Morning. A maker of exposure and inspection tools wants us to supply the motion for its next machine: a granite air bearing XY stage that scans a wafer or a glass panel past a tool head, stripe by stripe. Work runs from 50 to 300 mm wafers up to 400 x 600 mm panels, laid on from above and held down flat. Work and head weigh up to 8 kg each. We need 700 mm of travel along the panel and 380 mm across, scanning at 0.8 m/s with 8 m/s² at the ends, and a 40 mm step to the next stripe in 0.3 s. Position has to repeat within ±0.1 µm. The operator must be able to trim the work parallel to the travel by ±40 µm over its length or width, without tools.

It goes inside their enclosure, which has the guards and the stop button: 1,500 wide, 1,950 long, 1,050 high, and the floor takes 3,300 kg. The room is clean and held at 20 ±2 °C, so no grease, but the floor trembles, and the scanning itself mustn't set their optics rocking. Those optics, up to 80 kg, sit on top on the usual M6 holes at 25 mm. The head bolts to M5 holes on a 50 mm grid. They supply dry air at 7 bar and vacuum at 300 mbar, both G1/4, and three motor amplifiers on 150 V, 2 A continuous and 8 A peak. If the air fails in mid scan, nothing may get scored.

We'd build 12 a year, and I want the build cost under €120,000. We're a precision machine and stone shop: no carbon fibre work in house, and twelve a year won't pay for expensive tooling.

**Design reasoning**

**What the scan asks for**

At 8 m/s² the run-up to 0.8 m/s takes 0.8² / (2 × 8) = 40 mm at each end, so a 600 mm stripe needs 680 mm. I expect a table of about 29 kg. With 8 kg of work it needs 37 × 8 = 296 N. A 40 mm step in 0.3 s is 1.8 m/s², or 41 N for a 15 kg carriage with its 8 kg head.

The hard case is recoil. Each run-up gives the stone 37 × 0.8 = 30 N s. On soft supports at 2 Hz, 2,450 kg of stage would swing by about 1 mm. Rigid feet would stop that, but would let the floor's tremble in.

**Two slides side by side, not stacked**

One slide on top of the other would keep the head still. But the lower slide would have to carry the upper one, and a 420 mm chuck stepping 380 mm would sweep 800 mm. I split the axes: the table scans along the base, and a carriage steps the head across a fixed bridge.

The table runs in channels sunk into the base, with the chuck's top 17 mm below the shoulders. The bridge can therefore stand straight on the shoulders, without legs. Two stones make the whole frame: a base of 1,200 × 1,650 × 425 and a bridge of 1,200 × 300 × 350, held by eight M12 bolts. Two push screws behind the bridge square it and stay as its datum.

**Letting the magnets recoil**

Fixing the table's magnet tracks to a separate floor frame would keep recoil out of the stone, but needs a second structure round the first. Instead each track lies in a steel bar, 150 × 112 × 1,500, that floats in a side channel. With its track each weighs about 170 kg, so a run-up sets them off at 0.8 × 37 / 340 = 0.087 m/s.

Springs and a dashpot recentre each mass. The dashpot alone would stop it after 170 × 0.087 / 350 = 0.042 m, inside its ±55 mm. At 87 mm/s the two dashpots pass on 2 × 0.35 × 87 = 61 N, and the springs up to 27 N, so the stone feels less than a third of the 296 N. On its 2 Hz supports that still shifts the frame by 88 / (2,800 × 12.6²) = 0.0002 m, or 0.2 mm, and at a turn braking and the next run-up add up.

**Stiff films without a second guide face**

Opposed pads would need an undercut in the stone. Magnets need only steel beside the guide. Four magnet pairs, estimated at 450 N each, pull the table toward two steel bars bonded beside its ribs. Each lift face then carries 450 + 37 × 9.81 / 4 = 541 N on 80 × 40 mm, a mean of 1.7 bar from a 5 bar supply. The same bars guide the inner sides of the reaction masses.

The carriage has four pads on the bridge's front and two on a 20° slope, with magnets facing steel strips let into the stone.

All thirty bearing faces are one porous graphite part, and all ten swivelling pads share one body. That serves the cost aim.

**An aluminium slide that grows**

Carbon laminate would be lighter and grow less, but we can't make it, and buying it in works against the €120,000. The slide is milled from 6061 plate. Over the 244 mm between the ribs it grows 244 × 23e-6 × 2 = 11 µm for two degrees, about as much as a film is thick. So the left side pads are fixed as the datum and the right ones sit on disc springs.

The preload also bends the slide by more than a film. The four lift faces are therefore bedded in epoxy while they lie on the ribs, with magnets and side springs already loaded. Ladders of glass laminate keep most of the coils' heat out.

**Motors that only push**

Iron-core motors give more force for their size, but they pull on the films and cog. I use ironless ones: two for the table, with nine coils each, and one with twelve coils for the carriage. At an estimated 67 N/A each, the table's pair gives 268 N at 2 A and about 1,070 N at 8 A; I rate it at 260 and 1,040 N. Their blades lie 4 mm above the rib tops, close to the table's centre of mass. Glass scales with a 20 µm period are read directly on each slide.

**Holding and levelling the work**

The chuck has eleven vacuum zones: seven rings for wafers and four frames for panels, each with its own valve and vacuum switch. It stands on three thin steel membranes, fed by three precision regulators, so turning a knob tilts it. I estimate 0.08 mm of stroke each.

**Standing on a trembling floor**

Four air springs carry the frame. Their effective diameter is 182 mm, so a quarter of about 3,000 kg needs 7,350 / 26,000 = 0.28 N/mm², or 2.8 bar, and a little more at the rear under the bridge. Sideways the frame hangs on wire ropes with 60 mm free length, which swing at 2 Hz. Three levelling valves set the height; the rear pair shares one, since three points fix a plane.

**When the air fails**

A switch in the bearing line makes the controller brake both slides. Stopping in 0.13 s takes 37 × 0.8 / 0.13 = 228 N on the table and 142 N on the carriage, within their peaks. A 5 l reservoir behind a non-return valve feeds the films meanwhile. At an estimated 70 l/min they use 0.15 l, for which a 0.75 l reservoir would do.

The reaction masses set its size. They take longer, as their springs swing them back: about 5 × 2 × 170 / 350 = 4.9 s. That would cost 0.75 l 70 / 60 × 4.9 / 0.75 = 7.6 bar, and the reservoir can be down to 4.5 bar when the switch trips. It costs 5 l only 70 / 60 × 4.9 / 5 = 1.1 bar. The 3.4 bar left feed faces on which the masses' weight needs a mean of 1.3 bar. The reservoir hangs on a plate, so if the test asks for another size, the stone keeps its inserts.

The slides float on as well. The table's lift faces need a mean of 1.7 bar, so it floats for at least 5 × (4.5 − 1.7) / (70 / 60) = 12 s, and longer as the flow falls; the carriage's slope pads bear more and land sooner. Their cables could push them off again, so the motors hold them for two minutes, until they have landed.

**How twelve a year get made**

The stones are sawn, machined and lapped here; threads in them are bonded stainless inserts. Slides, posts and manifolds are milled from plate and block, and the long air galleries are gun-drilled, so shapes stay prismatic and drillings end in plugs. The reaction masses are milled from mild steel bar. At 48 a year the isolator housings repay a sand-casting pattern, and their diaphragms a simple two-part press mould. Coils are wound on a mandrel and potted. The connector box is cut and folded sheet.

Magnets, scales, read heads, regulators, valves, shock absorbers and fittings are bought.

**Order of assembly**

Inserts and underside hoses go into the base on trestles, then the base goes onto its isolators. Manifold, box and air panel follow. The reaction masses are lowered in, then the tracks with the coils inside them. The slide runs in from the front, is joined to the coils, preloaded and bedded, and gets its chuck. The bridge is craned on, squared and bolted. The carriage slides on from one end, and its stops, the top plate and the connector box's lid close the job.

**Check against the brief**

- Size: met, 1,345 × 1,816 × 943 mm within 1,500 × 1,950 × 1,050.
- Mass: met by estimate, about 3,000 kg with work, head and optics, of the floor's 3,300.
- Travel: met, 790 and 430 mm between stops for 700 and 380.
- Speed, acceleration and step: force is ample on paper, at 296 of 1,040 N and 41 of 200 N peak. On 50 mm stripes the table's effective force is 296 × √(0.2 / 0.36) = 221 of 260 N; the motor constants are to be tested.
- Repeatability ±0.1 µm: to be tested.
- Trim: at least ±54 µm over 600 and over 400 mm, if one side moves by half the estimated stroke; to be tested.
- Work sizes: met, with rings for 50 to 300 mm wafers and an outer frame of 387 × 593 mm under the largest panel. For loading from above, the chuck runs 130 mm clear of the carriage's face before the table's limit sensor opens. How flat the work lies is to be tested.
- Optics: met, with a full M6 grid at 25 mm on a plate that lies on the stone, which bears the 80 kg.
- Head holes: partly met. The M5 grid is complete in the lower three rows and has gaps above them. A face plate with the whole grid must go on the carriage; step, braking and buffers have to be worked out with its weight.
- Air and vacuum: met, both G1/4. One amplifier drives each motor.
- Room: no guide needs grease. Growth over 20 ±2 °C is left to the sprung pads and to correction in the controller; to be tested.
- Quiet scanning and floor isolation: to be tested, but not met while the carriage steps. For the table's 0.2 mm, softer dashpots with more stroke have to be worked out, and the buyer asked how much sway the optics bear.
- Air failure: the reservoir is ample on paper, with 3.4 bar left when the reaction masses come to rest. To be tested, above all on these masses, which drift on after the slides have stopped, and on how long the slides take to land.
- Cost: not costed; all parts and hours have to be priced against the €120,000. Shared faces and pads, the aluminium slide and mild steel masses serve it.

The carriage's track is fixed to the bridge, so a step can shift the frame by 23 × 40 / 2,800 = 0.3 mm and rock the optics. The track must float on a recoil mass of its own, whose weight, stroke and room in the bridge have to be worked out. The reservoir must feed its films too.

Weak spots still open on the carriage: its coil runs hot at a continuous 50 N and is meant for stepping, so its heat at that duty has to be worked out. Its limit sensors open only 6 mm before the buffers, so braking from speed relies on software limits. From 0.8 m/s it takes 23 × 0.8² / (2 × 200) = 0.037 m; the sensors must sit further out, and the speed be capped to suit.

Not yet in the model that follows, and each holds up its release:

- quiet steps
- a softer recoil of the table
- earlier limit sensors on the carriage
- the full head grid

design.py (build123d, millimetres) builds the pieces and their assembly, and ends with product, the parts list, where each made piece names the folder of its shop programs. Its other words: bodies: what moves as one, the first standing still; joins: how the copies of a body hold; joints: a tree, each at 0 in the pose drawn; after: joints that move first; holds_by: the pair that keeps a setting, or hand, or load; lifts_off: kept on by its weight, or free to be pulled out; stops: copies that meet at the end of a range; followers: pushed along until they touch; springs: their two ends; order: each copy with the way it comes from, and how far; show: about six seconds of the product at work; bends: pressed aside as the other moves; carries: the load of its use; yearly: how many are made in a year; spec: the ratings, loads, sizes and flows of such a product; drives: what moves each axis; tools: tool points with their payload; harnesses: wires and cables with their ends, holds and runs, cut to length; fills: oil, gas, sand, potting or vacuum in a vessel, not drawn. Part 1 of 7:

FILE: design.py
"""Granite air bearing XY stage with split axes: a table on the base, a tool carriage on the bridge."""

import math
from collections import defaultdict

from build123d import *


RIGHT, BACK, UP = Vector(1, 0, 0), Vector(0, 1, 0), Vector(0, 0, 1)
LEFT, FRONT, DOWN = -RIGHT, -BACK, -UP
SIDES = (-1, 1)
HANDS = dict(zip(("left", "right"), SIDES))

# ---- Threads and screws, by nominal diameter
PITCH = {2: 0.4, 3: 0.5, 4: 0.7, 5: 0.8, 6: 1, 8: 1.25, 10: 1.5, 12: 1.75, 20: 2.5}
CLEAR = {2: 2.4, 3: 3.4, 4: 4.5, 5: 5.5, 6: 6.6, 8: 9, 10: 11, 12: 13.5}
HEAD = {2: 3.8, 3: 5.5, 4: 7, 5: 8.5, 6: 10, 8: 13, 10: 16, 12: 18}
COUNTERBORE = {2: 4.4, 3: 6, 4: 8, 5: 9.5, 6: 11, 8: 14, 10: 18, 12: 20}
KEY = {2: 1.5, 3: 2.5, 4: 3, 5: 4, 6: 5, 8: 6, 10: 8, 12: 10}
G14, G14_PITCH = 13.16, 1.337  # ISO 228 G1/4
FITTINGS = {5: (3.5, 8, 10), 10: (7, 14, 20), G14: (8, 17, 16)}  # by thread: its length, flats, height of an elbow's outlet
THREAD_NAMES = {5: "M5", 10: "M10x1", G14: "G1/4"}
ELBOW_REACH, STRAIGHT_REACH = {4: 15, 6: 19}, 16  # to the mouth; elbows by tube
INSERTS = {  # thread and its depth, outside diameter, depth of its hole, epoxy a side
    "Insert M6": (6, 17, 13.5, 25, 0.25), "Insert M8": (8, 20, 17.5, 30, 0.25), "Insert M12": (12, 28, 30, 40, 1),
    "Bridge lifting insert": (12, 30, 36, 50, 1), "Base lifting insert": (20, 50, 60, 80, 1)}
INSERT_SUNK = 0.5  # under the stone's face
BOND = 0.1
NUT_H, LUG_SHEET, LOCK_WASHER_T = 5.2, 0.8, 1  # an M6 nut, a ring terminal, and the washer that bites through the coat under it

# ---- Air bearings
FILM = 0.01
FACE_L, FACE_W, FACE_T, FACE_R = 80, 40, 6, 5
FACE_SEAT, PLENUM = (FACE_L + 2 * BOND, FACE_W + 2 * BOND, FACE_R + BOND), (66, 8)
FACE_GROOVE, FACE_GROOVES, FACE_GROOVE_PITCH = (32, 6, 1), 5, 14  # they spread the plenum's air over the back
FACE_PROUD = 3  # of a face bonded straight into a slide
FACE_GLUE = 0.05  # behind the face of a reaction mass
BACKING_T, BEDDING_T, PIP_D, PIP_BORE = 1.5, 1, 4, 2  # each lift face of the table rocks on a pip until it is bedded
LIFT_SEAT, LIFT_ROOF = (FACE_L + 2 * BEDDING_T, FACE_W + 2 * BEDDING_T, FACE_R + BEDDING_T), FACE_T + BACKING_T + BEDDING_T
SPRUE_D, SPRUE_Y = 4, 25  # the bedding is injected from above
PAD_T, PAD_ROOM = 20, 22  # from the guide to the pad's back, and to what carries the pad
BALL_D, BALL_Z = 8, 17.5
SEAT_D, SEAT_APEX = 9, BALL_Z - BALL_D / math.sqrt(2)  # the ball's cone
STUD_D, STUD_Z, STUD_SOCKET = 16, (22.5, 39.5), (4, 5)  # M16x1
RETAINER_T, RETAINER_SCREWS = 0.5, [(14, -8), (14, 8)]
PAD_PORT, LOCK_Z = 28, 31  # air port along the pad, set screw above the guide
BARB_Z, BARB_REACH, FEED_TUBE, FEED_BEND_R = 4, 7, (2, 1.2), 7  # a soft loop feeds each pad and leaves it free to swivel
PAD_INLET = (PAD_PORT, 2 * FEED_BEND_R, PAD_ROOM - 2 * BARB_Z)
PLUNGER_D, PLUNGER_TOP, PLUNGER_GROOVE = 15, 38, (6, 28.3, 33.3)  # of a sprung pad; the groove's radius and its ends
DISC_STACK, SPRING_SCREW_L = (14, 7.2, 7.8), 10  # the screw takes 1 off the free stack, for 460 N
PRELOAD_MAGNET, PRELOAD_GAP = (40, 15, 5), 0.5
TABLE_MAGNET_GAP = 1  # a pair pulls 450 N
SLOPE_MAGNET = (40, 20, 5)  # three pull 1200 N

# ---- Base: its origin is the middle of the top face
BASE_W, BASE_L, BASE_H, BASE_Z, BEVEL = 1200, 1650, 425, 155, 2
TOP_Z = BASE_Z + BASE_H
FLANK, END = BASE_W / 2, BASE_L / 2
RIB_IN, RIB_OUT, CHANNEL_OUT = 122, 192, 378
RIB_TOP, CHANNEL_FLOOR, CENTRE_FLOOR = -48, -120, -125
RECESS_L, RECESS_FLOOR = 112, -175
TROUGH_W, TROUGH_START, TROUGH_FLOOR = 96, -270, -205  # for the table's cable band
SHOULDER_INSERTS = [(s * 490, y, 0) for s in SIDES for y in (-675, *range(-600, 1, 150))]
FRONT_INSERTS = [(0, -END, -302), *((s * 576, -END, z) for s in SIDES for z in (-252, -352))]
LIFT_Y, LIFT_Z = 625, -227
HOSE_POCKET_Y, HOSE_POCKET_Z, HOSE_POCKET_DEPTH = (-105, 335), (-210, -118), 138
DUCT_D, DUCT_X, DUCT_Y, DUCT_Z = 40, -485, -72, -150  # one duct to the rear face, one to the underside
SET_BACK = 3  # of the steel bars and the stop posts from the base's ends
BAR_W, BAR_H, BAR_PLAY = 29, 52, 1  # the play lies toward the rib
Y_SCALE_L, SCALE_W, SCALE_T = 850, 16, 1.5
STOP_X, STOP_W, STOP_T, STOP_H = 81, 52, 35, 101
STOP_FOOT_L, STOP_FOOT_H, STOP_AXIS_Z = 102, 28, 89
STOP_SCREWS = [(s * 13, y) for s in SIDES for y in (48, 88)]
ABSORBER_L, ABSORBER_REACH = 85, 105  # its length, and its tip from the base's end
FLAG, FLAG_Y = (14, 30, 1), 693  # a limit sensor's target, from 10 before the shock absorbers to past their stroke

# ---- Isolators: the origin is on the floor, the valve bracket points along x
FOOT_X, FOOT_Y, CORNERS = 448, 677, [(s, e) for e in SIDES for s in SIDES]
POT_R, POT_TOP_R, POT_H, POT_CONE, POT_BLEND = 114, 130, 121, (45, 108), 80
POT_FLOOR, POT_LOWER_R, POT_UPPER_R, POT_MOUTH_R = 12, 86, 92, 100
PARTITION_Z, PARTITION_T, PARTITION_R, PARTITION_DEPTH = 66, 6, 50, 52
DIAPHRAGM_R, DIAPHRAGM_T, PISTON_R, PISTON_RIM = 124, 2, 81, 8
DIAPHRAGM_GRIP, PISTON_LAND_R, PISTON_SCREW_R = 0.8 * DIAPHRAGM_T, 62, 52
PLY_T, PLY_MARGIN, BEAD_W, BEAD_H = 0.5, 1, 4, 2.5  # the diaphragm's fabric, and the bead that holds its inner edge
WELL_R, WELL_WALL, WELL_DEPTH, HUB_T, GUIDE_R, GUIDE_TOP = 39, 6, 89, 12, (63, 71), 20
ROPE_D, ROPE_R, PENDULUM_D, PENDULUM_FOOT, OIL_FILM = 5, 25, 20, 12, 3  # the ropes swing at 2 Hz
ROPE_L = DIAPHRAGM_GRIP + HUB_T + WELL_DEPTH - OIL_FILM
RING_R, RING_T, RING_SCREW_R, RING_SCREWS = 128, 12, 115, 8
FLOAT, SWAY, LIP_R, LIP_TOP = 4, 4, (72, 107), 21  # the play up and down and sideways, and the clamp ring's lip
PLATE_R, PLATE_TOP, PLATE_T, PLATE_SOCKET, SPIGOT_R = 125, BASE_Z - POT_H, 8, 3, 15
PORT_R, BYPASS_R = 112, 132
POT_PORTS = {"inlet": (22, 27), "relief": (65, 44), "lower": (-24, 20), "upper": (-24, 76)}  # angle, height
LUG_X, LUG_W, LOWER_LUG, UPPER_LUG, BRACKET_T = 168, 38, (46, 56), (80, 100), 14
BRACKET_SCREWS = [(s * 10, 68) for s in SIDES]
VALVE_H, VALVE_SUPPLY, VALVE_GALLERY_Z = 34, (30, 0, 24), 88
VALVE_STEM_TOP, HEIGHT_SCREW = 40, (20, 4, 20)  # the screw in its plunger sets the float height by 4 each way

# ---- Reaction mass: the origin is the middle of the lower inner edge, x points outward
MASS_X, MASS_Y, MASS_Z = RIB_OUT + BAR_PLAY + BAR_W + FACE_PROUD, -10, TOP_Z + CHANNEL_FLOOR + FACE_PROUD
MASS_W, MASS_L, MASS_H = 150, 1500, 112
BAY_W, BAY_L, BAY_FLOOR = 108, 1334, 49
MASS_FACE_X, MASS_FACE_Y, MASS_FACE_Z = (25, 125), 700, 26
MASS_DUCT_Y, MASS_CROSS_Z, MASS_INLET = 710, 66, (MASS_FACE_X[1], MASS_L / 2, 45)
TRIM_X, TRIM_Y = 132, (-640, -302, -243, 10, 243, 302, 640)
# Three DIN 580 M12 stand round the centre of mass, each with room to turn; the track and the bridge cover their threads
EYE_BOLTS = [*((70, e * 370, BAY_FLOOR) for e in SIDES), ((BAY_W + MASS_W) / 2, 180, MASS_H)]
COVER_Y, COVER_W, COVER_T = (-665, -72), 106, 15
RECOIL, SPRING_ROOM, COLLAR_T, SPRING_D, SPRING_WIRE = 55, 125, 5, 24, 1.5
SPRING_X, DASHPOT_X, ROD_Z, DASHPOT_L = 50, 90, 25, 170
CAP_X, CAP_T = (SPRING_X + DASHPOT_X) / 2, 6
CAP_SCREWS = [(CAP_X + s * 36, ROD_Z + e * 14) for s in SIDES for e in SIDES]
ANCHOR_T, ANCHOR_SCREWS = 12, [(CAP_X + s * 30, -33) for s in SIDES]
COLLAR_Y, ANCHOR_Y = MASS_L / 2 - SPRING_ROOM - COLLAR_T, END - MASS_Y
ROD_D, ROD_SHOULDER, ROD_ENDS = 10, ANCHOR_Y - COLLAR_Y, (10, ANCHOR_T + 8)
MASS_EARTH = (100, MASS_L / 2, 60)
PROBE_Z, PROBE_D, PROBE_L, PROBE_MAGNET = 40, 7, 175, (16, 9, 4)
PROBE_LEAD = (10, 0, 22)

# ---- Table motors
Y_POLE, Y_POLES, Y_COILS = 28.5, 22, 9
Y_YOKE_L, Y_YOKE_W, Y_YOKE_T, Y_TRACK_X = Y_POLE * Y_POLES, 105, 11, 2
Y_SPACER_W, Y_SPACER_H, Y_SCREW_X = 28, 26, 89
Y_TIES = [4 * Y_POLE * (k - 2.5) for k in range(6)]
Y_MOUNTS = [4 * Y_POLE * (k - 2) for k in range(5)]
Y_MAGNET, Y_MAGNET_X = (64, 25, 7), 37
Y_COIL_PITCH, Y_WINDING, Y_EYE = Y_POLE * 4 / 3, (74, 37, 9), (47, 10)
Y_BLADE_L, Y_BLADE_T, Y_BLADE_X = 350, 10, (212, 302)
Y_BAR_X, Y_BAR_L, Y_BAR_Z = (194, 224), 380, (-12, 7)
HEAT_BREAK_W, HEAT_BREAK_T, HEAT_BREAK_RAIL = 16, 3, 2.5  # between a coil bar and the slide
WING_SCREW_X, Y_EARTH_Z = 202, 3
Y_BAR_SCREWS = (-60, 0, 60)  # a coil is held at its middle, so that it grows freely when warm and leaves the slide straight

# ---- Table: the origin is its middle, in the plane of the rib tops
TABLE_Z = TOP_Z + RIB_TOP
SLIDE_W, SLIDE_L = 420, 650
Y_TRAVEL = END - ABSORBER_REACH - SLIDE_L / 2
WING_IN, WING_TOP, REBATE_X, REBATE_Z = 90, 21, 193, 14
KEEL_X, KEEL_Z, DECK_Z = 104, -17, 10
BLADE_Z = MASS_Z + BAY_FLOOR + Y_YOKE_T + Y_SPACER_H / 2 - TABLE_Z
LIFT_FACES = [(s * (RIB_IN + RIB_OUT) / 2, e * 185) for s in SIDES for e in SIDES]
POST_Y, POST_L, POST_W, POST_H = 275, 100, 34, 50
POST_SCREW_U, POST_SCREW_X, GALLERY_X, GALLERY_Z, LIFT_DUCT_Z = 41, 83, 95, 9, 11.5
POST_THREAD, POST_LOCK_THREAD = 20, 20
SENSOR, SENSOR_X, SENSOR_Y, SENSOR_SCREWS = (27, 10, 8), 74, 285, (-9, -1)
HOLDER_X, HOLDER_W, HOLDER_L, HOLDER_Y, HOLDER_SCREWS = 207, 26, 84, 283, (-30, 30)
HOLDER_H = REBATE_Z - (CHANNEL_FLOOR + BAR_H - RIB_TOP) - TABLE_MAGNET_GAP - PRELOAD_MAGNET[2]
MEMBRANES = [(-145, -262), (145, -262), (0, 180)]  # the rear one lies further in, which lessens the chuck's sag
MEMBRANE_D, MEMBRANE_RIM, MEMBRANE_T, MEMBRANE_H, MEMBRANE_STOP = 60, 7, 0.5, 11.7, 0.1
CHUCK_SHIM = (16, 4.2, 0.3)  # on each membrane; they are picked to level the chuck on the preloaded slide, at half pressure
CHUCK_Z = DECK_Z + MEMBRANE_H + CHUCK_SHIM[2]
MEMBRANE_SCREWS = [(s * 17.5, e * 17.5) for s in SIDES for e in SIDES]
TEST_PORT_X, TEST_PORT_Z = 180, 8
AIR_PORT_Y, AIR_DUCT_Z, CROSS_DUCT_Z, TILT_DUCT_Z = 312, -11, -5, 6.5
TRAY_X, TRAY_Y, TRAY_FLOOR, VALVE_BAY_FLOOR = (30, 89), (-215, 210), -12, -4  # for boards and leads
VALVE_BAY_Y = (-308, MEMBRANES[2][1] - MEMBRANE_D / 2 - 2)
WINDOW_X, WINDOW_Y, SILL_Z, LEAD_SLOT_Y, LEAD_SLOT_Z = (33, 72), (253, 316), -1, 233, 13  # where the lines come up
LEAD_TIE_X, LEAD_TIE_BAY, LEAD_TIE_FLOOR = 165, (40, 16), 11  # where a motor's leads are tied in their slot
TRAY_TIES = {"low limit": [(-58, -155), (-58, -40), (-58, 50)], "bus": [(-44, 60), (-44, -60)],
             "high limit": [(60, 155)]}  # each passes through two holes in the tray's floor
SLIDE_EARTH = (52, 224, SILL_Z)
CHUCK_W, CHUCK_L, CHUCK_T, FLANGE_T, CHUCK_RIB_W, CHUCK_RIB_H, PLUG_D = 420, 660, 5, 4, 176, 9, 16
WEB_W, WEB_Y, WEB_H = 8, (-205, 200), 33  # two webs reach down into the slide's trays
RING_ZONES = (20, 32.5, 45, 57.5, 70, 95, 140)  # radii under wafers of 50.8 to 300
FRAME_ZONES = ((155, 155), (168, 195), (180, 230), (192, 295))  # half sizes under panels
ZONE_PORTS = (20, -32.5, 45, -57.5, 70, -95, 140, -155, -195, -230, -295)
SUCTION_D, SUCTION_PITCH, ZONE_W, ZONE_DEPTH, ZONE_R = 0.5, 10, 3, 2, 10
VACUUM_X, VACUUM_INLET_Y, VALVE_SCREWS, ZONE_VALVE = 8, 118, (-15, 15), (38, 10, 12)
ZONE_SWITCH_L = 12  # on the valve's end; it feels the vacuum in the zone's groove
NOSE_W, NOSE_T, NOSE_SCREWS, NOSE_SCREW_Z = 90, 17, (-21, -7, 7, 21), -10
REFLECTOR_PLATE, REFLECTOR_Z, REFLECTOR_X, REFLECTOR_D = (60, 25, 6), -47, 11, 12.7
REFLECTOR_SCREWS = [(s * 25, e * 7.5) for s in SIDES for e in SIDES]
READ_HEAD, READ_GAP, HEAD_SCREWS, Y_HEAD_Z = (36, 13.5, 14.5), 2, (-12, 12), -9
CARRIER_L, CARRIER_H, CARRIER_T, CARRIER_FOOT, CARRIER_PLAY = 40, 14, 7, 40, 0.5  # of a read head's carrier
CARRIER_SCREWS = [(-72, y, TRAY_FLOOR) for y in HEAD_SCREWS]  # the head reads abreast of the chuck's middle
HEAD_SLOT_X, HEAD_SLOT_Y = (-80, -64), (68, 108)  # where its lead comes up

# ---- Bridge: the origin is the middle of the lower front edge
BRIDGE_Y, BRIDGE_D, BRIDGE_H = 115, 300, 350
SLOPE_Z, SLOPE_ANGLE = 68, 20
LOWER_WALL, LEDGE_Y, UPPER_WALL = 85, 37, 53
LEDGE_Z, GROOVE_TOP = (180, 202), 265
X_MID = 28  # the middle of the carriage's travel
UPPER_STRIP, STRIP_POCKET_L, LOWER_STRIP = (800, 20, 35), 1000, (530, 10, 20)
SLOPE_STRIP, HOLD_S = (590, 20, 20), 58  # let into the slope under the motor's track, behind the pads' way
X_SCALE_L = 540
BRIDGE_BOLTS = [(s * x, y) for s in SIDES for x in (425, 525) for y in (125, 250)]
BOLT_SEAT, BOLT_WASHER_T = 270, 5
SQUARING_BLOCK, SQUARING_GAP, SQUARING_SCREW_X, SQUARING_SEAT = (70, 40, 42), 10, 22, 20  # behind each end of the bridge
PUSH_X, PUSH_Z, PUSH_SCREW_L = 475, 28, 60
BRIDGE_LIFT, BRIDGE_SIDE_INSERT, CLAMP_STUD = (150, 267), (230, 35), (-586, 70)
CABLE_HOLE, CABLE_HOLE_D = (-140, 222), 36
CABLE_BUSH_Y, CABLE_BUSH_L, CABLE_BUSH_BORE = (95, 290), 20, 8.5  # one near each mouth of the hole
EARTH_BAR_X, EARTH_BAR_W, EARTH_BAR_T = -300, 30, 3  # on the rear face
TRACK_EARTH, STRIP_EARTH = (EARTH_BAR_X, 145), (EARTH_BAR_X, GROOVE_TOP + UPPER_STRIP[2] / 2)  # studs through the stone
COUPLINGS = {  # the carriage's band is plugged to the fixed lines behind the bridge: kind, diameter, z
    "motor": ("push-pull 7", 12, 245), "encoder": ("push-pull 10", 12, 228), "signal": ("M8 8", 11, 211)}
COUPLINGS_X = -365
UNION_L, UNION_D, UNION_AXIS, UNION_SCREW = 34, 9, (12, 8), (-345, BRIDGE_D, 182)  # its axis lies beside and above its screw
BLOCK, BLOCK_IN, BLOCK_Z, BLOCK_SEAT = (120, 35, 56), 447, 232, 15
BLOCK_SCREWS = [(12 + 30 * k, s * 15) for k in range(4) for s in SIDES]
BUFFER, BUFFER_AXIS_Y = (27, 19, 40), 25  # the strikers' pins lie on the same axis
BUFFER_WALL, BUFFER_STROKE = 4.5, 16
BUFFER_Y = BUFFER_AXIS_Y - UPPER_WALL + BLOCK[1]  # behind the block's front
TOP_PLATE_T, GRID = 12.7, 25
TOP_SCREWS = [(0, 0), *((s * (FLANK - GRID), e * (BRIDGE_D / 2 - GRID)) for s in SIDES for e in SIDES)]

# ---- Carriage motor: s runs up the bridge's slope and n stands square on it
X_POLE, X_POLES, X_COILS = 15, 46, 12
X_YOKE, X_TRACK_MID, X_TRACK_S, X_TRACK_N = (705, 50, 5), 30, 69, 47
X_SPACER, X_SCREW_PITCH, X_SCREW_N = (X_YOKE[0], 10, 12), 60, 5
X_MAGNET, X_MAGNET_N = (2 * X_POLE - 1, 30, 3), 32  # each plate has a north and a south pole
X_BRACKET_L, X_BRACKET_START, X_BRACKET_FOOT, X_BRACKET_SEAT = 360, -327, 22, 60
X_TRACK_SCREWS = [X_BRACKET_START + X_BRACKET_FOOT / 2 + X_SCREW_PITCH * k for k in range(12)]
X_TIES = [(x + X_SCREW_PITCH / 2 - X_TRACK_MID, X_SCREW_N, 0) for x in X_TRACK_SCREWS[:-1]]
X_BRACKET_SCREWS = [(x, z) for x in (101, 281) for z in (119, 162)]
X_COIL_PITCH, X_WINDING, X_EYE = X_POLE * 4 / 3, (19.5, 38, 4), (5.5, 24)
X_BLADE_L, X_BLADE_T, X_BLADE_N, X_BAR_L, X_BAR_N, X_BAR_TOP = 246, 4.8, (58.5, 105), 266, 99, 208
X_BLADE_S = X_TRACK_S - X_YOKE[2] - X_SPACER[2] / 2
X_EARTH, TRACK_EARTH_THREAD = (-100, 10, X_BAR_TOP), Vector(TRACK_EARTH[0] - X_BRACKET_START, LOWER_WALL, TRACK_EARTH[1])

# ---- Carriage: heights count from the bridge's underside, y from the plate's back
CARRIAGE_W, CARRIAGE_Z, CARRIAGE_T, CARRIAGE_GAP, CARRIAGE_BEVEL = 360, (2, 342), 38, 2, 1.5
PAD_X, PAD_Z, PAD_S = 167.5, (43, 326), 25.5
PAD_BAY_X, PAD_BAY_Y = 116, CARRIAGE_GAP - PAD_ROOM
RISER_X, RISER_Y, CROSS_Z = PAD_X - PAD_PORT, -29, 312  # air galleries
TOOL_HOLES = [*((x, z) for x in range(-150, 151, 50) for z in (23, 73, 123)), *((x, 173) for x in range(-100, 101, 50)),
              *((s * x, z) for s in SIDES for x, z in ((50, 223), (150, 223), (50, 323), (150, 323), (75, 123), (75, 46), (150, 46))),
              (0, 46), (-100, 273)]
PIN_HOLES = [*((x, z) for x in (-150, -75, 0, 75, 150) for z in (53, 116)), *((s * 80, z) for s in SIDES for z in (61, 70)),
             (-53, 39), (-26, 41), (-3, 39)]
SERVICE_HOLES = [(0, 252, 15), (0, 211, 16), (-155, 152, 7), (155, 152, 7), (154, 194, 7), (17, 25, 7)]
TOOL_BUSHES, JACK_SCREW, TOOL_EARTH = [(-70, 67), (70, 67)], (2, 267), (-20, 330)
FRONT_PLUGS, TEE_X, INLET_Z, SIDE_PORT_Z = [(-23, CROSS_Z - 2), (RISER_X, 318)], -125, 252, 192
UPPER_YOKE, UPPER_YOKE_Z, UPPER_YOKE_SCREWS = (130, 44), 282.5, [(s * 41, e * 7) for s in SIDES for e in SIDES]
LOWER_YOKE, LOWER_YOKE_Z, LOWER_YOKE_SCREWS = (84, 44), 24.5, [(s * 34, 8) for s in SIDES]
YOKE_T = 8
YOKE_Y = CARRIAGE_GAP - PRELOAD_GAP - PRELOAD_MAGNET[2] - YOKE_T
MAGNET_ROW = (-42, 0, 42)  # north and south in turn
HOLD_N, HOLD_YOKE_S, HOLD_YOKE_T = PRELOAD_GAP + SLOPE_MAGNET[2], (6, 70), 6  # three magnets hold the carriage on the slope
HOLD_SCREWS = [(x, 30) for x in MAGNET_ROW]
SHOE_S, SHOE_N, SHOE_PORT_Z, SHOE_LOCK_N = 39, (HOLD_N + HOLD_YOKE_T, 44), 104, 38.2
SHOE_SCREWS, SHOE_REAR_SCREWS = [(s * 60, 92) for s in SIDES], [(s * 105, 99) for s in SIDES]
X_BAR_SCREWS, X_BAR_REAR_SCREWS = [(122, 200), (119, 189)], [(x, 199) for x in (-120, -40, 40)]
STRIKER, STRIKER_IN, STRIKER_Z = (31, 34, 16), 155, BLOCK_Z
STRIKER_PIN, STRIKER_PIN_Y, STRIKER_PIN_DEPTH = (10, 40), BUFFER_AXIS_Y + CARRIAGE_GAP, 21
STRIKER_SCREWS = (161, 174)  # either side of the key's way to the slope pad
X_REACH = BLOCK_IN - BUFFER[0] - STRIKER_IN - STRIKER[0] - STRIKER_PIN[1] + STRIKER_PIN_DEPTH
X_HEAD, X_SENSOR = (158, 192), (56, 16)
X_HEAD_Y = CARRIAGE_GAP + LEDGE_Y - SCALE_T - READ_GAP - READ_HEAD[2]
X_CARRIER_FLANGE, X_CARRIER_SCREWS = (30, 5), [(CARRIAGE_W / 2, y, X_HEAD[1]) for y in (-25, -7)]  # on the plate's right edge
SADDLES = {"Cable saddle": (-22, 235, 17, 1, 50), "Hose saddle": (104, 266, 20, 2, 58)}  # x, z, lean, screw rows, length
SADDLE_W, SADDLE_H, SADDLE_ROW, SADDLE_FLANGE, SADDLE_SEAM = 16, 12, 13, (44, 4), (3, 0.5)
LOOP_X, LOOP_Z = (-85, -95), (207, 256)  # the fixed and the moving end of the carriage's cable band
LOOP_Y, LOOP_MID = (23, 50), 41  # of its clamps, and its middle
ROOF_X, ROOF_T, ROOF_SCREWS, LOOP_BULGE = (-82, 178), 1, [(-74, 251), (134, 251)], 3
ROOF_W, ROOF_Z = CARRIAGE_GAP + UPPER_WALL - 2, (243, GROOVE_TOP - 1)
BOARD_BAY_X, BOARD_BAY_Z, SENSOR_GROOVE_X, BAR_GROOVE_X = (-66, 125), (212, 260.5), 49, 90
LOOP_CLAMP_L, COMB_H, COMB_SCREWS = 24, 7, [(s * 7, 27.5) for s in SIDES]
LOOP_ARM_H, LOOP_ARM_SCREWS, LOOP_ANGLE_SCREWS = 18, [(s * 7, -12) for s in SIDES], [(s * 12, 13) for s in SIDES]

# ---- Air panel: the units' origins lie on their common air passage, x points to the stone
PANEL_Y, PANEL_Z, PANEL_T, AIR_Z = (-145, 375), (360, 475), 6, 393
PANEL_SCREWS = [(-126, 460), (-135, 369), (356, 460), (365, 369)]
SMALL_UNIT, LARGE_UNIT, SMALL_OFF, LARGE_OFF = 42, 64, 39, 49  # widths, and axes from the panel
SMALL_FRONT, LARGE_FRONT, INLET_FRONT, UNIT_COVER_T, GAUGE_BOSS = 25, 40, 31, 8, 14
AIR_X = -FLANK - PANEL_T - SMALL_OFF
SMALL_Y, LARGE_Y = (-100, -58), (0, 64, 128)
REGULATORS = dict(zip(("isolators", "bearing", "left tilt", "rear tilt", "right tilt"), zip(SMALL_Y + LARGE_Y, (6, 6, 4, 4, 4))))  # y, tube
FILTER_Y, SWITCH_Y, MAIN_Y, SHUTOFF_Y = 193, 235, 277, 319
SHORT_LINK, LONG_LINK = (gap - (SMALL_UNIT + LARGE_UNIT) / 2 for gap in (LARGE_Y[0] - SMALL_Y[1], FILTER_Y - LARGE_Y[2]))
SMALL_KNOB, LARGE_KNOB, LOCK_W, LOCK_DEPTH, LOCK_STROKE = (35, 52), (52, 76), 12, 17, 14
UNIT_SCREW_Z, OUTLET_Y, SOLENOID_BACK, SOLENOID_Z = (-14, 14), 11, 10, 56

# ---- Connector box on the rear face: the origin is the middle of its back
BOX_W, BOX_D, BOX_H, BOX_X, BOX_Z, BOX_T, BOX_LIP = 460, 80, 130, -120, 230, 1.5, 18
BOX_SCREWS = [(s * (BOX_W / 2 - 15), e * 30) for s in SIDES for e in SIDES]
LID_SCREWS = [(s * (BOX_W / 2 - 25), e * (BOX_H / 2 - 11)) for s in SIDES for e in SIDES]
GLANDS = {"carriage motor": -165, "valve": -120, "switch": -94, "left recoil": -68, "carriage encoder": -42, "carriage signal": -16,
          "table encoder": 12, "table signal": 42, "left motor": 80, "bearing switch": 106, "vacuum sensor": 131,
          "right motor": 160, "right recoil": 190}
GLAND_Y, RACK_EARTH_X = 58, 120
BOX_EARTHS = {"panel": (-216, GLAND_Y, FRONT), "track": (-192, GLAND_Y, FRONT), "left": (-142, GLAND_Y, FRONT),
              "right": (216, GLAND_Y, FRONT), "manifold": (216, 16, LEFT)}  # x, y, and the way that the wire leaves

# ---- Air distribution: the manifold's origin is on the rear face, in the plane of its top
TABLE_HOSES = {"left tilt": (-24, 4), "bearing": (-14, 4), "rear tilt": (-4, 4), "vacuum": (VACUUM_X, 6), "right tilt": (20, 4)}  # x, tube
MANIFOLD_X, MANIFOLD_D, MANIFOLD_H, MANIFOLD_SEAT, MANIFOLD_SCREWS = (-150, 70), 45, 60, 19, [(-125, -50), (60, -50)]
MANIFOLD_PORTS = {"bearing": (16, -12), "left tilt": (32, -12), "rear tilt": (32, -24), "right tilt": (32, -40), "vacuum": (32, -14)}  # y, z
BEARING_TAPS = {"left": (-140, 180), "carriage": (-122, 140), "right": (60, 0)}  # x, and the angle of the elbow
LINE_SENSORS = {"bearing switch": ("bearing", -13, -12), "vacuum sensor": ("vacuum", VACUUM_X, -31)}  # on its back: line, x, z
LINE_SENSOR_LEAD = (7.5, 0, 13)
MANIFOLD_EARTH = (MANIFOLD_X[1], BOX_EARTHS["manifold"][1], -28)
RESERVOIR_D, RESERVOIR_L, RESERVOIR_OFF, RESERVOIR_SCREW_Z = 150, 335, 81, 85  # floats slides and reaction masses until they stand, if the air fails
RESERVOIR_X, RESERVOIR_Z = 220, 270
RESERVOIR_SCREWS = [(RESERVOIR_X + RESERVOIR_L / 2, RESERVOIR_Z + s * RESERVOIR_SCREW_Z) for s in SIDES]
RESERVOIR_PLATE_X, RESERVOIR_PLATE_T, RESERVOIR_PLATE_SCREWS = (310, 418), 10, [(325, 237), (325, 333)]
DISTRIBUTOR, DISTRIBUTOR_SCREW_X, DISTRIBUTOR_GALLERY = (90, 30, 20), 35, (-7.5, -13)  # under the base, within reach of its left flank
DISTRIBUTOR_X, DISTRIBUTOR_Y = -360, DUCT_Y - DISTRIBUTOR_GALLERY[0]
DISTRIBUTOR_PORTS = [(-8, FRONT), (8, FRONT), (0, BACK)]  # to the three levelling valves

# ---- Circuit boards: a socket is the place of its mouth and the way that it faces
BOARD_T, BOARD_R, PILLAR_H, STANDOFF_H = 1.6, 2, 6, 8
MAIN_BOARD, MAIN_BOARD_AT = (240, 100), (-40, -13)
MAIN_BOARD_SCREWS = [(x, z) for x in (-114, 0, 114) for z in (-25, 44)]
SOCKET_X = {**{line: x for line, x in GLANDS.items() if "motor" not in line and line not in LINE_SENSORS}, "right recoil": 64}  # in the box
MAIN_SOCKETS = {**{line: (f"J{k}", MAIN_BOARD_AT[0] - x, 30, UP) for k, (line, x) in enumerate(SOCKET_X.items(), 4)},
                "bearing switch": ("J12", -100, 6, UP), "vacuum sensor": ("J13", -100, -8, UP)}
LAMPS, LIGHT_PIPE = {"supply": (-12, -8), "air on": (0, -8), "air ok": (12, -8)}, (3, 70)
DSUBS = {"control": (-54, 25), "table encoder": (10, 15), "carriage encoder": (64, 15)}  # along the board's lower edge, pins
DSUB_SPACING, DSUB_PITCH, DSUB_ROWS, DSUB_H, DSUB_SETBACK = {15: 33.32, 25: 47.04}, 2.77, 2.84, 12.5, 9.12  # IEC 60807-3
DSUB_LOCKS = [(x + s * DSUB_SPACING[pins] / 2, DSUB_SETBACK - MAIN_BOARD[1] / 2) for x, pins in DSUBS.values() for s in SIDES]
JUNCTION_BOARD, JUNCTION_SCREWS = (50, 44), [(0, s * 16) for s in SIDES]
JUNCTION_SOCKETS = {line: (f"J{k}", end * JUNCTION_BOARD[0] / 2, y, RIGHT * end) for k, (line, end, y) in enumerate(
    [("encoder", -1, -7), ("signal", -1, 9), ("head", 1, -13.5), ("low limit", 1, -1.5), ("bus", 1, 7.5), ("high limit", 1, 16.5)], 1)}
TABLE_JUNCTION, CARRIAGE_JUNCTION = (-56, 145, TRAY_FLOOR), (37, PAD_BAY_Y, 236)
VALVE_BOARD, VALVE_BOARD_AT = (510, 32), (54, -50)  # its x runs along the table
VALVE_BOARD_SCREWS = [(x, 11 * (-1) ** k) for k, x in enumerate((-248, -152, -15, 135, 248))]
VALVE_SOCKETS = {"bus": ("J1", -68, -VALVE_BOARD[1] / 2, FRONT),
                 **{k: (f"J{k + 1}", y - math.copysign(10, y) - VALVE_BOARD_AT[1], -VALVE_BOARD[1] / 2, FRONT) for k, y in enumerate(ZONE_PORTS, 1)}}
COIL_BOARDS = {"Table": ((-172, 209), 10), "Carriage": ((-121, 152), 6)}  # ends along the row of windings, width
COIL_WIRES = {"Table": (155, 0.8), "Carriage": (95, 0.5)}  # turns of a winding, diameter of its wire; a motor gives 67 or 26 N/A
LEAD_PITCH, LEAD_PADS = 2.6, (6, 5, 4, 2, 1)  # pitches from the board's end; an empty place parts the phases from the thermistors
TERMINAL_POTS, TERMINAL_COVER = {"Table": (12, 10), "Carriage": (7, 8)}, 3  # width and thickness, and the epoxy beyond the board's end
THERMISTOR, CHAIN_FILM, CHAIN_FOOT, CHAIN_SETBACK = (1.6, 3, 3), 0.1, 2.4, 39  # a chip; its film's foot stands so far from the board's end

# ---- Cables and hoses
MOTOR_CABLE_D, THIN_CABLE_D, SENSOR_CABLE_D = 5.5, 3.3, 2.6
TABLE_BAND = {"encoder": THIN_CABLE_D, "signal": THIN_CABLE_D, "left motor plug": MOTOR_CABLE_D,  # by their moving ends, from left to right
              **{f"table {line}": tube for line, (_, tube) in TABLE_HOSES.items()}, "right motor plug": MOTOR_CABLE_D}
CARRIAGE_BAND = {"carriage air": 4, **dict.fromkeys(("carriage motor plug", "signal", "encoder"), THIN_CABLE_D)}  # from front to back
BAND_T, LOOP_T, GRIP = max(TABLE_BAND.values()), max(CARRIAGE_BAND.values()), 0.2  # GRIP is the clamps' squeeze
GRIP_RIB_W, GRIP_RIB_H = 4, (LOOP_T - THIN_CABLE_D + GRIP) / 2
BAND_SPARE, LOOP_SPARE = 50, 105  # what stays straight at the end of the travel
BAND_CLAMP, BAND_SCREW_X, BAND_SPACER_T, BAND_Y, TROUGH_CLAMPS = (76, 16, 12), 31, 7, 220, (250, 700)
TABLE_BAND_Z, TROUGH_BAND_Z = KEEL_Z - BAND_SPACER_T - BAND_T / 2, TOP_Z + TROUGH_FLOOR + BAND_T / 2
MANIFOLD_Z = TROUGH_BAND_Z - FITTINGS[5][2]
MOTOR_PLUG, MOTOR_PLUG_ANGLE, CARRIAGE_PLUG = (36, 287, TABLE_BAND_Z), 55, (-30, -8, 220)
TIE_MOUNT, TIE_SADDLE, TIE_SADDLE_SEAT = (12.5, 3.5), (16, 22, 10), 2.5
TIE_HOLE_D, TIE_BRIDGE = 3.5, 3
LACING_BAR, TIE_PITCH, LACING_BARS = (16, 10), 140, {"Short lacing bar": 3, "Long lacing bar": 4}  # its section; the ties of each kind
SADDLE_INSERTS = {"Base-1": [], "Bridge-1": []}  # places in each stone; the harnesses add them along their way


# ======== Features

FOOTED = (Align.CENTER, Align.CENTER, Align.MIN)
SLOPE_WAY = Vector(0, math.cos(math.radians(SLOPE_ANGLE)), math.sin(math.radians(SLOPE_ANGLE)))
SLOPE_UP = RIGHT.cross(SLOPE_WAY)


def about(size, middle=0):
    return middle - size / 2, middle + size / 2


def facing(at, way, x=None):
    """The place at a point whose z axis points along way."""
    return Location(Plane(origin=Vector(at), z_dir=way, x_dir=x))


def slope(x, s, n, y=0):
    """A point over the bridge's slope, where the bridge's front lies at y."""
    return Vector(x, y, SLOPE_Z) + SLOPE_WAY * s + SLOPE_UP * n


def slope_yz(s, n, y=0):
    return tuple(slope(0, s, n, y))[1:]


def back_yz(n):
    """Where the plane n above the slope meets the carriage's back."""
    return slope_yz(-(CARRIAGE_GAP + SLOPE_UP.Y * n) / SLOPE_WAY.Y, n, CARRIAGE_GAP)


def section_plane(axis, at):
    return {"X": Plane.YZ.offset(at), "Y": Plane.XZ.offset(-at), "Z": Plane.XY.offset(at)}[axis]


def push(sketch, axis, span, mode):
    extrude(sketch, amount=max(span) - min(span), dir={"X": RIGHT, "Y": BACK, "Z": UP}[axis], mode=mode)


def prism(outline, axis, span, mode=Mode.ADD):
    """An outline in the other two axes, extruded along this one."""
    with BuildSketch(section_plane(axis, min(span))) as section:
        Polygon(*outline, align=None)
    push(section.sketch, axis, span, mode)


def block(x, y, z, r=0, axis="Z", mode=Mode.ADD):
    """A block between limits; its edges along axis have the radius r."""
    spans = {"X": x, "Y": y, "Z": z}
    span = spans.pop(axis)
    u, v = spans.values()
    with BuildSketch(section_plane(axis, min(span))) as section:
        with Locations((sum(u) / 2, sum(v) / 2)):
            Rectangle(abs(u[1] - u[0]), abs(v[1] - v[0]))
        if r:
            fillet(section.vertices(), r)
    push(section.sketch, axis, span, mode)


def pocket(x, y, z, r=0, axis="Z"):
    block(x, y, z, r, axis, Mode.SUBTRACT)


def turned(profile, mode=Mode.ADD):
    """A profile of (radius, z), revolved about z."""
    with BuildSketch(Plane.XZ) as section:
        Polygon(*profile, align=None)
    revolve(section.sketch, Axis.Z, mode=mode)


def hexagon(flats, z, mode=Mode.ADD):
    with BuildSketch(Plane.XY.offset(min(z))) as section:
        RegularPolygon(flats / 2, 6, major_radius=False)
    push(section.sketch, "Z", z, mode)


def bosses(points, way, d, length, mode=Mode.ADD):
    with Locations(*[facing(point, way) for point in points]):
        Cylinder(d / 2, length, align=FOOTED, mode=mode)


def holes(points, way, d, depth):
    bosses(points, way, d, depth, Mode.SUBTRACT)


def threaded(points, way, m, depth, pitch=None):
    """Threads that run through, or into a drilling; they are drawn plain, whatever their pitch."""
    holes(points, way, m, depth)


def reamed(points, way, d, depth):
    """H7."""
    holes(points, way, d, depth)


def tapped(points, way, m, depth):
    """Blind threads; the core hole runs three pitches deeper."""
    threaded(points, way, m, depth)
    holes(points, way, round(m - PITCH[m], 1), depth + 3 * PITCH[m])


def counterbored(points, way, m, seat, depth):
    holes(points, way, COUNTERBORE[m], seat)
    holes(points, way, CLEAR[m], depth)


def sinks(points, way, d):
    """Cones of 90 degrees."""
    with Locations(*[facing(point, way) for point in points]):
        Cone(d / 2, 0, d / 2, align=FOOTED, mode=Mode.SUBTRACT)


def countersunk(points, way, m, depth):
    """For ISO 10642 heads."""
    holes(points, way, CLEAR[m], depth)
    sinks(points, way, 2.24 * m)


def insert_holes(kind, points, way):
    *_, d, depth, epoxy = INSERTS[kind]
    holes(points, way, d + 2 * epoxy, depth)


def face_seat(at, way):
    """The seat of a porous face that lies along y, with the plenum behind it."""
    plane = Plane(origin=at, z_dir=way, x_dir=BACK)
    with BuildSketch(plane) as seat:
        RectangleRounded(*FACE_SEAT)
    extrude(seat.sketch, amount=FACE_T - FACE_PROUD + FACE_GLUE, mode=Mode.SUBTRACT)
    with BuildSketch(plane) as plenum:
        SlotOverall(*PLENUM)
    extrude(plenum.sketch, amount=FACE_T - FACE_PROUD + 1, mode=Mode.SUBTRACT)


def pad_mount(place, thread, duct):
    """What the carrier of a pad has: the stud's thread, room for the retainer's screws, and the air port."""
    plane = Plane(place)
    stud, port, *heads = (plane.from_local_coords((u, v, PAD_ROOM)) for u, v in [(0, 0), (PAD_PORT, 0), *RETAINER_SCREWS])
    if thread:
        threaded([stud], plane.z_dir, STUD_D, thread, pitch=1)
    holes(heads, plane.z_dir, 6, 3)
    threaded([port], plane.z_dir, 3, 4.5)
    holes([port], plane.z_dir, 2.5, duct)


def seal_seats(points, way):
    """For O-rings 4 x 1.5."""
    holes(points, way, 7.2, 1.2)


def band_span(band, first=None, last=None, middle=0):
    """Across a flat band, or its lines from first to last, with room for what the squeeze adds."""
    lines, sizes = list(band), list(band.values())
    edge = middle - sum(sizes) / 2
    return edge + sum(sizes[:lines.index(first or lines[0])]) - GRIP, edge + sum(sizes[:lines.index(last or lines[-1]) + 1]) + GRIP


# ======== Stone and what is fixed to it

def stop_screws(end):
    return [(s * STOP_X + x, end * (END - SET_BACK - y), RECESS_FLOOR) for s in SIDES for x, y in STOP_SCREWS]


BOLT_INSERTS = [(x, BRIDGE_Y + y, 0) for x, y in BRIDGE_BOLTS]
SQUARING_Y = BRIDGE_D + SQUARING_GAP + SQUARING_BLOCK[1] / 2
SQUARING_INSERTS = [(s * PUSH_X + e * SQUARING_SCREW_X, BRIDGE_Y + SQUARING_Y, 0) for s in SIDES for e in SIDES]
PUSH_INSERTS = [(s * PUSH_X, BRIDGE_D, PUSH_Z) for s in SIDES]
BAND_INSERTS = [(s * BAND_SCREW_X, y, TROUGH_FLOOR) for s in SIDES for y in TROUGH_CLAMPS]
PANEL_INSERTS = [(-FLANK, y, z - TOP_Z) for y, z in PANEL_SCREWS]
BOX_INSERTS = [(BOX_X + x, END, BOX_Z + z - TOP_Z) for x, z in BOX_SCREWS]
MANIFOLD_INSERTS = [(x, END, MANIFOLD_Z + z - TOP_Z) for x, z in MANIFOLD_SCREWS]
RESERVOIR_INSERTS = [(x, END, z - TOP_Z) for x, z in RESERVOIR_PLATE_SCREWS]
DISTRIBUTOR_INSERTS = [(DISTRIBUTOR_X + s * DISTRIBUTOR_SCREW_X, DISTRIBUTOR_Y, -BASE_H) for s in SIDES]
ANCHOR_INSERTS = [(s * (MASS_X + x), END, MASS_Z + z - TOP_Z) for s in SIDES for x, z in ANCHOR_SCREWS]
TRACK_INSERTS = [(X_BRACKET_START + k * X_BRACKET_L + x, LOWER_WALL, z) for k in (0, 1) for x, z in X_BRACKET_SCREWS]
BLOCK_INSERTS = [(X_MID + s * (BLOCK_IN + x), UPPER_WALL, BLOCK_Z + z) for s in SIDES for x, z in BLOCK_SCREWS]
LOOP_INSERTS = [(LOOP_X[0] + x, UPPER_WALL, LOOP_Z[0] + z) for x, z in LOOP_ANGLE_SCREWS]
TOP_INSERTS = [(x, BRIDGE_D / 2 + y, BRIDGE_H) for x, y in TOP_SCREWS]
STRIP_EARTH_THREAD = Vector(STRIP_EARTH[0] - X_MID, UPPER_STRIP[1], STRIP_EARTH[1] - GROOVE_TOP)


def make_base():
    with BuildPart() as base:
        block(about(BASE_W), about(BASE_L), (-BASE_H, 0))
        chamfer(base.edges(), BEVEL)
        half = [(RIB_IN, CENTRE_FLOOR), (RIB_IN, RIB_TOP), (RIB_OUT, RIB_TOP), (RIB_OUT, CHANNEL_FLOOR),
                (CHANNEL_OUT, CHANNEL_FLOOR), (CHANNEL_OUT, 0)]
        prism([*half, *((-x, z) for x, z in reversed(half))], "Y", about(BASE_L), Mode.SUBTRACT)
        pocket(about(TROUGH_W), (TROUGH_START, END + 30), (TROUGH_FLOOR, 0), 25)
        pocket((-FLANK, HOSE_POCKET_DEPTH - FLANK), HOSE_POCKET_Y, HOSE_POCKET_Z, 12, "X")
        holes([(DUCT_X, END, DUCT_Z)], FRONT, DUCT_D, END - HOSE_POCKET_Y[1] + 5)
        holes([(DUCT_X, DUCT_Y, -BASE_H)], UP, DUCT_D, BASE_H + HOSE_POCKET_Z[0] + 5)
        for side in SIDES:
            pocket((-RIB_IN, RIB_IN), (side * (END - RECESS_L), side * END), (RECESS_FLOOR, 0))
            insert_holes("Insert M8", stop_screws(side), DOWN)
            insert_holes("Base lifting insert", [(side * FLANK, e * LIFT_Y, LIFT_Z) for e in SIDES], LEFT * side)
            holes([(side * FOOT_X, e * FOOT_Y, -BASE_H) for e in SIDES], UP, 2 * SPIGOT_R + 2, 12)  # for the isolators' spigots
        insert_holes("Insert M12", SHOULDER_INSERTS + BOLT_INSERTS, DOWN)
        insert_holes("Insert M6", BAND_INSERTS, DOWN)
        insert_holes("Insert M6", FRONT_INSERTS, BACK)
        insert_holes("Insert M6", PANEL_INSERTS, RIGHT)
        insert_holes("Insert M6", BOX_INSERTS + MANIFOLD_INSERTS + RESERVOIR_INSERTS, FRONT)
        insert_holes("Insert M6", DISTRIBUTOR_INSERTS, UP)
        insert_holes("Insert M8", ANCHOR_INSERTS, FRONT)
        insert_holes("Insert M8", SQUARING_INSERTS, DOWN)
        for seat in SADDLE_INSERTS["Base-1"]:
            insert_holes("Insert M6", [seat.origin], -seat.z_dir)
    return base.part

def make_bridge():
    slope_top = SLOPE_Z + LOWER_WALL * math.tan(math.radians(SLOPE_ANGLE))
    with BuildPart() as bridge:
        block(about(BASE_W), (0, BRIDGE_D), (0, BRIDGE_H))
        chamfer(bridge.edges(), BEVEL)
        prism([(0, GROOVE_TOP), (UPPER_WALL, GROOVE_TOP), (UPPER_WALL, LEDGE_Z[1]), (LEDGE_Y, LEDGE_Z[1]), (LEDGE_Y, LEDGE_Z[0]),
               (LOWER_WALL, LEDGE_Z[0]), (LOWER_WALL, slope_top), (0, SLOPE_Z)], "X", about(BASE_W), Mode.SUBTRACT)
        pocket(about(STRIP_POCKET_L), (0, UPPER_STRIP[1]), about(2 * UPPER_STRIP[2], GROOVE_TOP), 30, "Y")
        pocket(about(LOWER_STRIP[0] + 10, X_MID), (0, LOWER_STRIP[1]), about(2 * LOWER_STRIP[2]), 5, "Y")
        near, far = about(SLOPE_STRIP[1] + 2 * BOND, HOLD_S)
        prism([slope_yz(s, n) for s, n in ((near, -SLOPE_STRIP[2]), (far, -SLOPE_STRIP[2]), (far, 1), (near, 1))],
              "X", about(SLOPE_STRIP[0] + 10, X_MID), Mode.SUBTRACT)
        bolts = [(x, y, BRIDGE_H) for x, y in BRIDGE_BOLTS]
        holes(bolts, DOWN, 40, BRIDGE_H - BOLT_SEAT)
        holes([(x, y, 0) for x, y in BRIDGE_BOLTS], UP, 20, BOLT_SEAT)
        holes([(CABLE_HOLE[0], BRIDGE_D, CABLE_HOLE[1])], FRONT, CABLE_HOLE_D, BRIDGE_D - UPPER_WALL)
        for (x, z), wall in ((TRACK_EARTH, LOWER_WALL), (STRIP_EARTH, UPPER_STRIP[1])):
            holes([(x, BRIDGE_D, z)], FRONT, 22, BRIDGE_D - wall)
        insert_holes("Insert M6", TRACK_INSERTS + LOOP_INSERTS, BACK)
        insert_holes("Insert M8", BLOCK_INSERTS, BACK)
        insert_holes("Insert M6", TOP_INSERTS, DOWN)
        insert_holes("Insert M6", [(CLAMP_STUD[0], BRIDGE_D, CLAMP_STUD[1]), *PUSH_INSERTS], FRONT)
        for side in SIDES:
            insert_holes("Bridge lifting insert", [(side * FLANK, *BRIDGE_LIFT)], LEFT * side)
            insert_holes("Insert M6", [(side * FLANK, *BRIDGE_SIDE_INSERT)], LEFT * side)
        for seat in SADDLE_INSERTS["Bridge-1"]:
            insert_holes("Insert M6", [seat.origin], -seat.z_dir)
    return bridge.part


def make_insert(kind):
    """Set by template. Its closed foot drives the epoxy up the gap, where two grooves key it; z = 0 is the stone's face."""
    m, thread, d, depth, _ = INSERTS[kind]
    r = d / 2
    grooves = [point for z in (-0.7 * depth, -0.4 * depth) for point in ((r, z - 1), (r - 1, z - 1), (r - 1, z + 1), (r, z + 1))]
    with BuildPart() as insert:
        turned([(0, -depth), (r - 0.5, -depth), (r, 0.5 - depth), *grooves, (r, -INSERT_SUNK), (0, -INSERT_SUNK)])
        tapped([(0, 0, 0)], DOWN, m, thread)
    return insert.part


def make_top_plate():
    """Optical table holes, M6 at 25."""
    with BuildPart() as plate:
        block(about(BASE_W), about(BRIDGE_D), (0, TOP_PLATE_T), 3)
        grid = GridLocations(GRID, GRID, BASE_W // GRID, BRIDGE_D // GRID)
        threaded([place.position + UP * TOP_PLATE_T for place in grid.locations], DOWN, 6, TOP_PLATE_T)
        counterbored([(x, y, TOP_PLATE_T) for x, y in TOP_SCREWS], DOWN, 6, 7.7, TOP_PLATE_T)
        tapped([(EARTH_BAR_X, BRIDGE_D / 2, TOP_PLATE_T / 2)], FRONT, 4, 10)
    return plate.part


def make_preload_bar():
    """Bonded to the stone, so that no hole breaks the track of the table's magnets."""
    with BuildPart() as bar:
        block(about(BAR_W), about(BASE_L - 2 * SET_BACK), (0, BAR_H))
    return bar.part


def make_strip(size, earths=()):
    with BuildPart() as strip:
        block(about(size[0]), (0, size[1]), (0, size[2]))
        for earth in earths:
            tapped([earth], FRONT, 6, 12)
    return strip.part


def make_earth_bar():
    """Links the studs of the track and the upper strip with the top plate; z is the bridge's."""
    with BuildPart() as bar:
        block(about(EARTH_BAR_W), (0, EARTH_BAR_T), (TRACK_EARTH[1] - EARTH_BAR_W / 2, BRIDGE_H + TOP_PLATE_T))
        holes([(0, 0, z) for _, z in (TRACK_EARTH, STRIP_EARTH)], BACK, CLEAR[6], EARTH_BAR_T)
        holes([(0, 0, BRIDGE_H + TOP_PLATE_T / 2)], BACK, CLEAR[4], EARTH_BAR_T)
    return bar.part


def make_limit_flag():
    with BuildPart() as flag:
        block(about(FLAG[0]), about(FLAG[1]), (0, FLAG[2]), 2)
    return flag.part


def make_squaring_block():
    """Its screw pushes one end of the bridge until the axes are square, and stays locked as the bridge's datum."""
    w, length, h = SQUARING_BLOCK
    with BuildPart() as stop:
        block(about(w), about(length), (0, h), 3)
        counterbored([(s * SQUARING_SCREW_X, 0, h) for s in SIDES], DOWN, 8, h - SQUARING_SEAT, h)
        threaded([(0, length / 2, PUSH_Z)], FRONT, 12, length, pitch=1)
    return stop.part


def make_stop_post():
    with BuildPart() as post:
        prism([(0, 0), (STOP_FOOT_L, 0), (STOP_FOOT_L, STOP_FOOT_H), (STOP_T, STOP_FOOT_H), (STOP_T, STOP_H), (0, STOP_H)],
              "X", about(STOP_W))
        counterbored([(x, y, STOP_FOOT_H) for x, y in STOP_SCREWS], DOWN, 8, 9, STOP_FOOT_H)
        threaded([(0, 0, STOP_AXIS_Z)], BACK, 12, STOP_T, pitch=1)
    return post.part


def make_stop_block():
    """From its inner end along x; y = 0 is its front."""
    with BuildPart() as stop:
        block((0, BLOCK[0]), (0, BLOCK[1]), about(BLOCK[2]))
        counterbored([(x, 0, z) for x, z in BLOCK_SCREWS], BACK, 8, BLOCK_SEAT, BLOCK[1])
        pocket((4, 25), (0, BUFFER_Y + 4.5), about(12), 1.5, "Y")
        holes([(0, BUFFER_Y, 0)], RIGHT, CLEAR[5], 5)
    return stop.part


# ======== Isolators

def radial(angle):
    return RIGHT.rotate(Axis.Z, angle)


def pot_port(name, r=PORT_R):
    angle, z = POT_PORTS[name]
    return radial(angle) * r + UP * z


def circle_of(count, r, z, start=0):
    return [radial((k + start) * 360 / count) * r + UP * z for k in range(count)]


def ring_screws(z):
    return circle_of(RING_SCREWS, RING_SCREW_R, z, 0.5)


def piston_screws(z):
    return circle_of(3, PISTON_SCREW_R, z, 0.5)
